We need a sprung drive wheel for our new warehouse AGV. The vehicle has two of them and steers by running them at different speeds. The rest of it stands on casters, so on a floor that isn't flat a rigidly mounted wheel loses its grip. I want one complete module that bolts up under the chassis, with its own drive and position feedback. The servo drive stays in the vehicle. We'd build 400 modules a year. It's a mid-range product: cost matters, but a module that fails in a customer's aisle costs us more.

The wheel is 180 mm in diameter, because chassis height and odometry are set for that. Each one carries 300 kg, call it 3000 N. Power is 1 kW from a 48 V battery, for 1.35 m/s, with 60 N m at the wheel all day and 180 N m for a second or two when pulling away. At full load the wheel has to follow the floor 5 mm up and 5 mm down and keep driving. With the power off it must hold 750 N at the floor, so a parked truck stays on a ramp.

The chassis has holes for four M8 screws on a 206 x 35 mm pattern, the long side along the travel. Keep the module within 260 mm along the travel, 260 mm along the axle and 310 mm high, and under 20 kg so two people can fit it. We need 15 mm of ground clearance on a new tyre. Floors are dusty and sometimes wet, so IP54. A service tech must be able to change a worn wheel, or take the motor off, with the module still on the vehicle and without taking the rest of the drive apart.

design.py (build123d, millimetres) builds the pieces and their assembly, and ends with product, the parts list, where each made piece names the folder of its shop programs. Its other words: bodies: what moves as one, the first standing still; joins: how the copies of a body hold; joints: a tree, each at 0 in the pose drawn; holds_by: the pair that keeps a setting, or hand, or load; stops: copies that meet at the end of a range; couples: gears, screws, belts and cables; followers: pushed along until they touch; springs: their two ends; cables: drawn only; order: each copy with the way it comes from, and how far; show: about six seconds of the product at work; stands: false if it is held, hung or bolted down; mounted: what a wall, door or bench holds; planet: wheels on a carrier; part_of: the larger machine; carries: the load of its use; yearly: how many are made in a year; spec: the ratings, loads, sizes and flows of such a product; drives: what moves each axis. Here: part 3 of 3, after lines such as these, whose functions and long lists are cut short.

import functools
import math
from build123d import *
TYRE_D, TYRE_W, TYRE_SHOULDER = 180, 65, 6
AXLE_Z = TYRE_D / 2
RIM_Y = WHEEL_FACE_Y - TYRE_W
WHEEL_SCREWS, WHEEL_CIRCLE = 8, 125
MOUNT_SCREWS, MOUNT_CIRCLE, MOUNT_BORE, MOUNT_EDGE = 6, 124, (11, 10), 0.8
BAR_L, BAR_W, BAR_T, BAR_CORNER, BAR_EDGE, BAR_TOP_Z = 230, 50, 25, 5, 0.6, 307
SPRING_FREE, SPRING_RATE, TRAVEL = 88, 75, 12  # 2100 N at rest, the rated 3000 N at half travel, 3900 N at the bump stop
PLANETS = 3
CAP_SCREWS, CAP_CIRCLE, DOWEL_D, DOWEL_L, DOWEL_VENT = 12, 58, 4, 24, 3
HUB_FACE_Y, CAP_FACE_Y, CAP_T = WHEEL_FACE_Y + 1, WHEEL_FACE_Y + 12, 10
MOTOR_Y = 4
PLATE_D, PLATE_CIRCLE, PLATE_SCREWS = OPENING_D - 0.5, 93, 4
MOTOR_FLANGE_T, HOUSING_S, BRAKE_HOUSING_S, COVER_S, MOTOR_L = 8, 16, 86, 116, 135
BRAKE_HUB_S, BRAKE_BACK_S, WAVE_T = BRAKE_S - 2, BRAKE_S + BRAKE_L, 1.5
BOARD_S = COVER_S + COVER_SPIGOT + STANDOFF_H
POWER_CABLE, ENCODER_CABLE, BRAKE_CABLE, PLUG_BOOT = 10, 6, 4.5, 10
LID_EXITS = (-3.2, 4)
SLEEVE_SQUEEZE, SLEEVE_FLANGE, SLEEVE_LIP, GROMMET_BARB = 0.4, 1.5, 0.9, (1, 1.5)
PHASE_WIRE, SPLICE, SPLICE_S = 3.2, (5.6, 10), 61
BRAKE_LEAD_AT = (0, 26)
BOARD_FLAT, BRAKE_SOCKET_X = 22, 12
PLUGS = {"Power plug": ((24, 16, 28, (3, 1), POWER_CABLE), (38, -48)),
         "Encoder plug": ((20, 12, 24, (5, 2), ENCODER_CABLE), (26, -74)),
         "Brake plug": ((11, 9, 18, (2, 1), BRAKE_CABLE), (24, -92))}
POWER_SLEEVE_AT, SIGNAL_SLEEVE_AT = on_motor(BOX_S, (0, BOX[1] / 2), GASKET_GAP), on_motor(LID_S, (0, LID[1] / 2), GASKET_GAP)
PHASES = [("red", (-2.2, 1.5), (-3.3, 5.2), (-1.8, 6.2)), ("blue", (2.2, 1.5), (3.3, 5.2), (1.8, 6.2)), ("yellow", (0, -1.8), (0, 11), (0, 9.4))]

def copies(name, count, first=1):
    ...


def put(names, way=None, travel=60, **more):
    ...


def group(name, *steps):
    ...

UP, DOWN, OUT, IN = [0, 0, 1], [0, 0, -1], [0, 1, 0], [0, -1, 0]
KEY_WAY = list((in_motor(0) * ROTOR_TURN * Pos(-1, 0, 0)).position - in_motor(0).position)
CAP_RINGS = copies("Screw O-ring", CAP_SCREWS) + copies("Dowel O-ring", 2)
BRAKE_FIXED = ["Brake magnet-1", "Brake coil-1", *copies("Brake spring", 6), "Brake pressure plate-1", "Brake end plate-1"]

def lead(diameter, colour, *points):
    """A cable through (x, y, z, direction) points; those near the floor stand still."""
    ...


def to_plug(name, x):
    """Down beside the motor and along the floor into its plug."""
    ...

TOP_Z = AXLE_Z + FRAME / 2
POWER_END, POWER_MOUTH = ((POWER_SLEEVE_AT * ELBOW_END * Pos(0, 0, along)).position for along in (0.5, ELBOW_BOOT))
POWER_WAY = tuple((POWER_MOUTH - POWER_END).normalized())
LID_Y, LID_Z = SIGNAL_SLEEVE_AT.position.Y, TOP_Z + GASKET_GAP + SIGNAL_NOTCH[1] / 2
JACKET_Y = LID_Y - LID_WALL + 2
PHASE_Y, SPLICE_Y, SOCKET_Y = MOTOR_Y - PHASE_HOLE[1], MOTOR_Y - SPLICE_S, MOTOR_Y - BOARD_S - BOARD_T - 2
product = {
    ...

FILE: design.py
    # Rails, all from the vehicle's servo drive, which has the fuse and the current and I2t limits and is not part of the module:
    #   48 V battery, three phases of 25 A (75 A for 2 s): power plug, 3 x 4 mm2 cable, three splices in the power box, stator winding.
    #   24 V, 0.46 A from the drive's brake output: brake plug, 2 x AWG 26 cable, socket J3 of the encoder board, socket J2, brake coil.
    #   5 V, 0.2 A from the drive's feedback port: encoder plug, five shielded pairs, socket J1 of the encoder board (A, B, Z, angle).
    # The vehicle's stop button takes the drive's torque off and drops the brake output, so that the springs close the brake.
    # The cores of both thin cables run uncut to their plugs, with 60 mm of slack, so that they are plugged in with the cover off.
    "cables": [
        lead(POWER_CABLE, "black", (*POWER_END, POWER_WAY), (*POWER_MOUTH, POWER_WAY), (33, POWER_MOUTH.Y, 146.8, (1, 0, 0)),
             (62, -34.5, 134, (0.67, -0.1, -0.74)), (77, -43, 104, (0.2, -0.24, -0.95)), *to_plug("Power plug", 80)),
        lead(ENCODER_CABLE, "black", (LID_EXITS[0], JACKET_Y, LID_Z, OUT), (LID_EXITS[0], LID_Y + SLEEVE_FLANGE, LID_Z, OUT), (3, -90, 142, (0.6, 0.56, 0.57)),
             (25, -79, 152, (0.96, 0.28, 0)), (54, -75, 132, (0.45, 0.07, -0.89)), *to_plug("Encoder plug", 60)),
        lead(BRAKE_CABLE, "black", (LID_EXITS[1], JACKET_Y, LID_Z, OUT), (LID_EXITS[1], LID_Y + SLEEVE_FLANGE, LID_Z, OUT), (10.5, -93.5, 138, (0.76, 0.58, 0.3)),
             (27, -88.5, 141, (1, 0, 0)), (48, -91, 124, (0.3, -0.07, -0.95)), *to_plug("Brake plug", 51)),
        *[lead(PHASE_WIRE, colour, (x, PHASE_Y + dy, TOP_Z - 8, UP), (x, PHASE_Y + dy, TOP_Z + lie[1] - 10, UP),
               (lie[0], SPLICE_Y - SPLICE[1] / 2, TOP_Z + lie[1], OUT), (lie[0], SPLICE_Y + SPLICE[1] / 2, TOP_Z + lie[1], OUT),
               (end[0], POWER_SLEEVE_AT.position.Y - 0.5, TOP_Z + end[1], OUT)) for colour, (x, dy), lie, end in PHASES],
        lead(3, "grey", (0, SOCKET_Y, AXLE_Z + BOARD_FLAT, UP), (-1.5, SOCKET_Y, TOP_Z - 5, (-0.15, 0, 1)), (LID_EXITS[0], JACKET_Y, LID_Z, OUT)),
        lead(2, "red", (BRAKE_SOCKET_X, SOCKET_Y, AXLE_Z + BOARD_FLAT, UP), (7, SOCKET_Y, TOP_Z - 8, (-0.4, 0, 0.9)), (LID_EXITS[1], JACKET_Y, LID_Z, OUT)),
        lead(2, "red", (0, MOTOR_Y - BRAKE_BACK_S + 3, AXLE_Z + BRAKE_LEAD_AT[1] - 1, IN), (0, MOTOR_Y - COVER_S, AXLE_Z + BRAKE_LEAD_AT[1], IN),
             (-6, MOTOR_Y - BOARD_S + 1, AXLE_Z + BRAKE_LEAD_AT[1] + 2, (-0.85, -0.52, 0)), (-BRAKE_SOCKET_X, SOCKET_Y, AXLE_Z + BOARD_FLAT, DOWN)),
    ],
    # Every screw goes in with threadlocker. The gears, the motor's shaft and the struts' chambers are greased as they are closed.
    "order": [
        group("hub", put("Ring hub-1"), put(["Main bearing inner-1", "Main bearing outer-1"], IN, 30), put("Hub seal-1", IN, 20)),
        *[group(f"first planet {k}", put(f"First planet-{k}"), put(f"First needle bearing-{k}", OUT, 15)) for k in (1, 2, 3)],
        group("first stage",
              put("First carrier-1"), put(copies("First planet pin", PLANETS), OUT, 25), put(copies("First thrust washer", PLANETS), OUT, 25),
              *[put(f"@first planet {k}", OUT, 25) for k in (1, 2, 3)],
              put(copies("First thrust washer", PLANETS, 4), OUT, 15), put("Carrier cheek-1", OUT, 15)),
        group("end plate",
              put("Axle end plate-1"), put(copies("Ring dowel", 2), OUT, 20), put(["Middle bearing inner-1", "Middle bearing outer-1"], OUT, 25),
              put("Middle circlip-1", OUT, 15), put("Second sun-1", IN, 30), put("Spacer-1", OUT, 30), put("@first stage", OUT, 30)),
        group("cap", put("End cap-1"), put(CAP_RINGS, IN, 30)),
        group("input",
              put("Motor plate-1"), put("Plate O-ring-1", OUT, 20), put(["Input bearing inner-1", "Input bearing outer-1"], OUT, 25),
              put("Input circlip-1", OUT, 15), put("Input shaft-1", IN, 100), put("Shaft circlip-1", OUT, 75)),
        group("reducer",
              put("Axle body-1"), put(copies("Second planet pin", PLANETS), OUT, 40), put("@hub", OUT, 60),
              put(copies("Second thrust washer", PLANETS), OUT, 50), put(copies("Second needle cage", PLANETS), OUT, 50),
              put(copies("Second planet", PLANETS), OUT, 50), put(copies("Second thrust washer", PLANETS, 4), OUT, 35),
              put("@end plate", OUT, 50), put(copies("Pillar screw", PLANETS), OUT, 50),
              put(["Main bearing inner-2", "Main bearing outer-2"], OUT, 40), put("Fixed ring-1", OUT, 30),
              # The step from the fixed ring's face down to the inner bearing ring, pushed home, is gauged against the cap's, and the shims
              # are picked to leave 0.05 to 0.15. So the cap's screws clamp the ring gear alone.
              put("Shim-1", OUT, 30), put("Hub seal-2", OUT, 25), put("@cap", OUT, 30), put(copies("Cap screw", CAP_SCREWS), OUT, 35),
              put("@input", IN, 90), put(copies("Plate screw", PLATE_SCREWS), IN, 35)),
        group("rotor",
              put("Rotor shaft-1"), put("Rotor-1", IN, 100), put(["Front bearing inner-1", "Front bearing outer-1"], OUT, 60),
              put("Brake key-1", KEY_WAY, 20), put("Brake hub-1", IN, 45), put("Brake circlip-1", IN, 35),
              put(["Rear bearing inner-1", "Rear bearing outer-1"], IN, 20), put("Magnet holder-1", IN, 15), put("Encoder magnet-1", IN, 10)),
        group("stator", put("Motor housing-1"), put(["Stator core-1", "Stator winding-1"], OUT, 70), put("Phase grommet-1", UP, 15)),
        group("rear shield", put("Brake housing-1"), put("Wave washer-1", OUT, 40), put("Housing O-ring-1", OUT, 10)),
        group("motor",
              put("Front shield-1"), put("Shield O-ring-1", IN, 10), put("@rotor", IN, 65), put("Shaft seal-1", OUT, 50), put("Shaft key-1", KEY_WAY, 50),
              put("@stator", IN, 115),
              # The brake slides onto its hub in the open. Its housing then slides over the bearing, and the shaft turns the brake to its screws.
              put([*BRAKE_FIXED, "Brake disc-1"], IN, 45), put("@rear shield", IN, 50), put(copies("Tie screw", 4), IN, 120), put(copies("Brake screw", 3), IN, 30),
              put(copies("Standoff", 3), IN, 15), put("Encoder board-1", IN, 15), put(copies("Board screw", 3), IN, 15),
              # With the brake released, a direct current pulls the rotor onto a phase, and the sensor's zero is written there through the board's pads.
              put("Cover O-ring-1", IN, 20), put("Encoder cover-1", IN, 25), put(copies("Cover screw", 4), IN, 35),
              put("Box gasket-1", UP, 15), put("Power sleeve-1", UP, 20), put(copies("Phase splice", 3), UP, 20), put("Power box-1", UP, 25), put(copies("Box screw", 4), UP, 30),
              put("Lid gasket-1", UP, 15), put("Signal sleeve-1", UP, 15), put("Signal lid-1", UP, 20), put(copies("Lid screw", 4), UP, 25),
              put("Flange O-ring-1", OUT, 10)),
        *[group(f"guide {k}", put(f"Bush housing-{k}"), put(f"Guide bush-{k}", UP, 25), put(f"Wiper-{k}", UP, 10)) for k in (1, 2)],
        *[group(f"strut {k}", put(f"Guide rod-{k}"), put(f"@guide {k}", DOWN, 125), put(f"Buffer ring-{k}", DOWN, 60),
                put(f"Stop collar-{k}", DOWN, 55), put(f"Stop pin-{k}", IN, 35)) for k in (1, 2)],
        group("wheel", put("Rim-1"), put("Tyre-1", in_place="poured")),  # it is formed on the rim, in the mould
        put("Carrier block-1"),
        put(copies("Guide bush", 2, 3), UP, 115),
        put(copies("Wiper", 2, 3), DOWN, 40),
        put(copies("Buffer ring", 2, 3), UP, 115),
        put("@strut 1", UP, 125),
        put("@strut 2", UP, 125),
        put(copies("Bush screw", 8), UP, 170),
        put(copies("Die spring", 2), UP, 155),
        put(copies("Spring seat", 2), UP, 80),
        put(copies("Preload nut", 2), UP, 75),
        put("Top bar-1", UP, 30),  # warmed to 110 C and pressed onto both rods, whose feet stand on two posts
        put(copies("Bar screw", 2), UP, 45),
        put("@reducer", OUT, 40),
        put(copies("Reducer screw", MOUNT_SCREWS), IN, 65),
        put("@motor", IN, 80),  # the wheel hub is turned first, until the keyway lines up with the key
        put(copies("Motor screw", 4), IN, 155),
        put("@wheel", OUT, 85),
        put(copies("Wheel screw", WHEEL_SCREWS), OUT, 60),
        put([f"{name}-1" for name in PLUGS], [-1, 0, 0], 100),
    ],
    "show": [
        {"move": {"wheel": 180}, "seconds": 1.5, "steady": True},
        {"move": {"wheel": 270, "suspension": TRAVEL}, "seconds": 0.75, "steady": True},
        {"move": {"wheel": 360, "suspension": 0}, "seconds": 0.75, "steady": True},
        {"move": {"wheel": 480, "suspension": TRAVEL / 2}, "seconds": 1.2},
        {"move": {"wheel": 180, "suspension": 0}, "seconds": 1.8},
    ],
    "spec": {"grams": 18300, "size": [BAR_L, CAP_FACE_Y + MOTOR_L - MOTOR_Y, BAR_TOP_Z], "volts": 48, "watts": 1000, "ip": 54,
             "loads": [{"joint": "wheel", "newton_metres": 180},
                       {"on": "Tyre-1", "newtons": round(180000 / AXLE_Z), "way": [1, 0, 0], "at": [0, RIM_Y + TYRE_W / 2, 0]}],
             "mates": [["Top bar-1", "M8"]]},
}
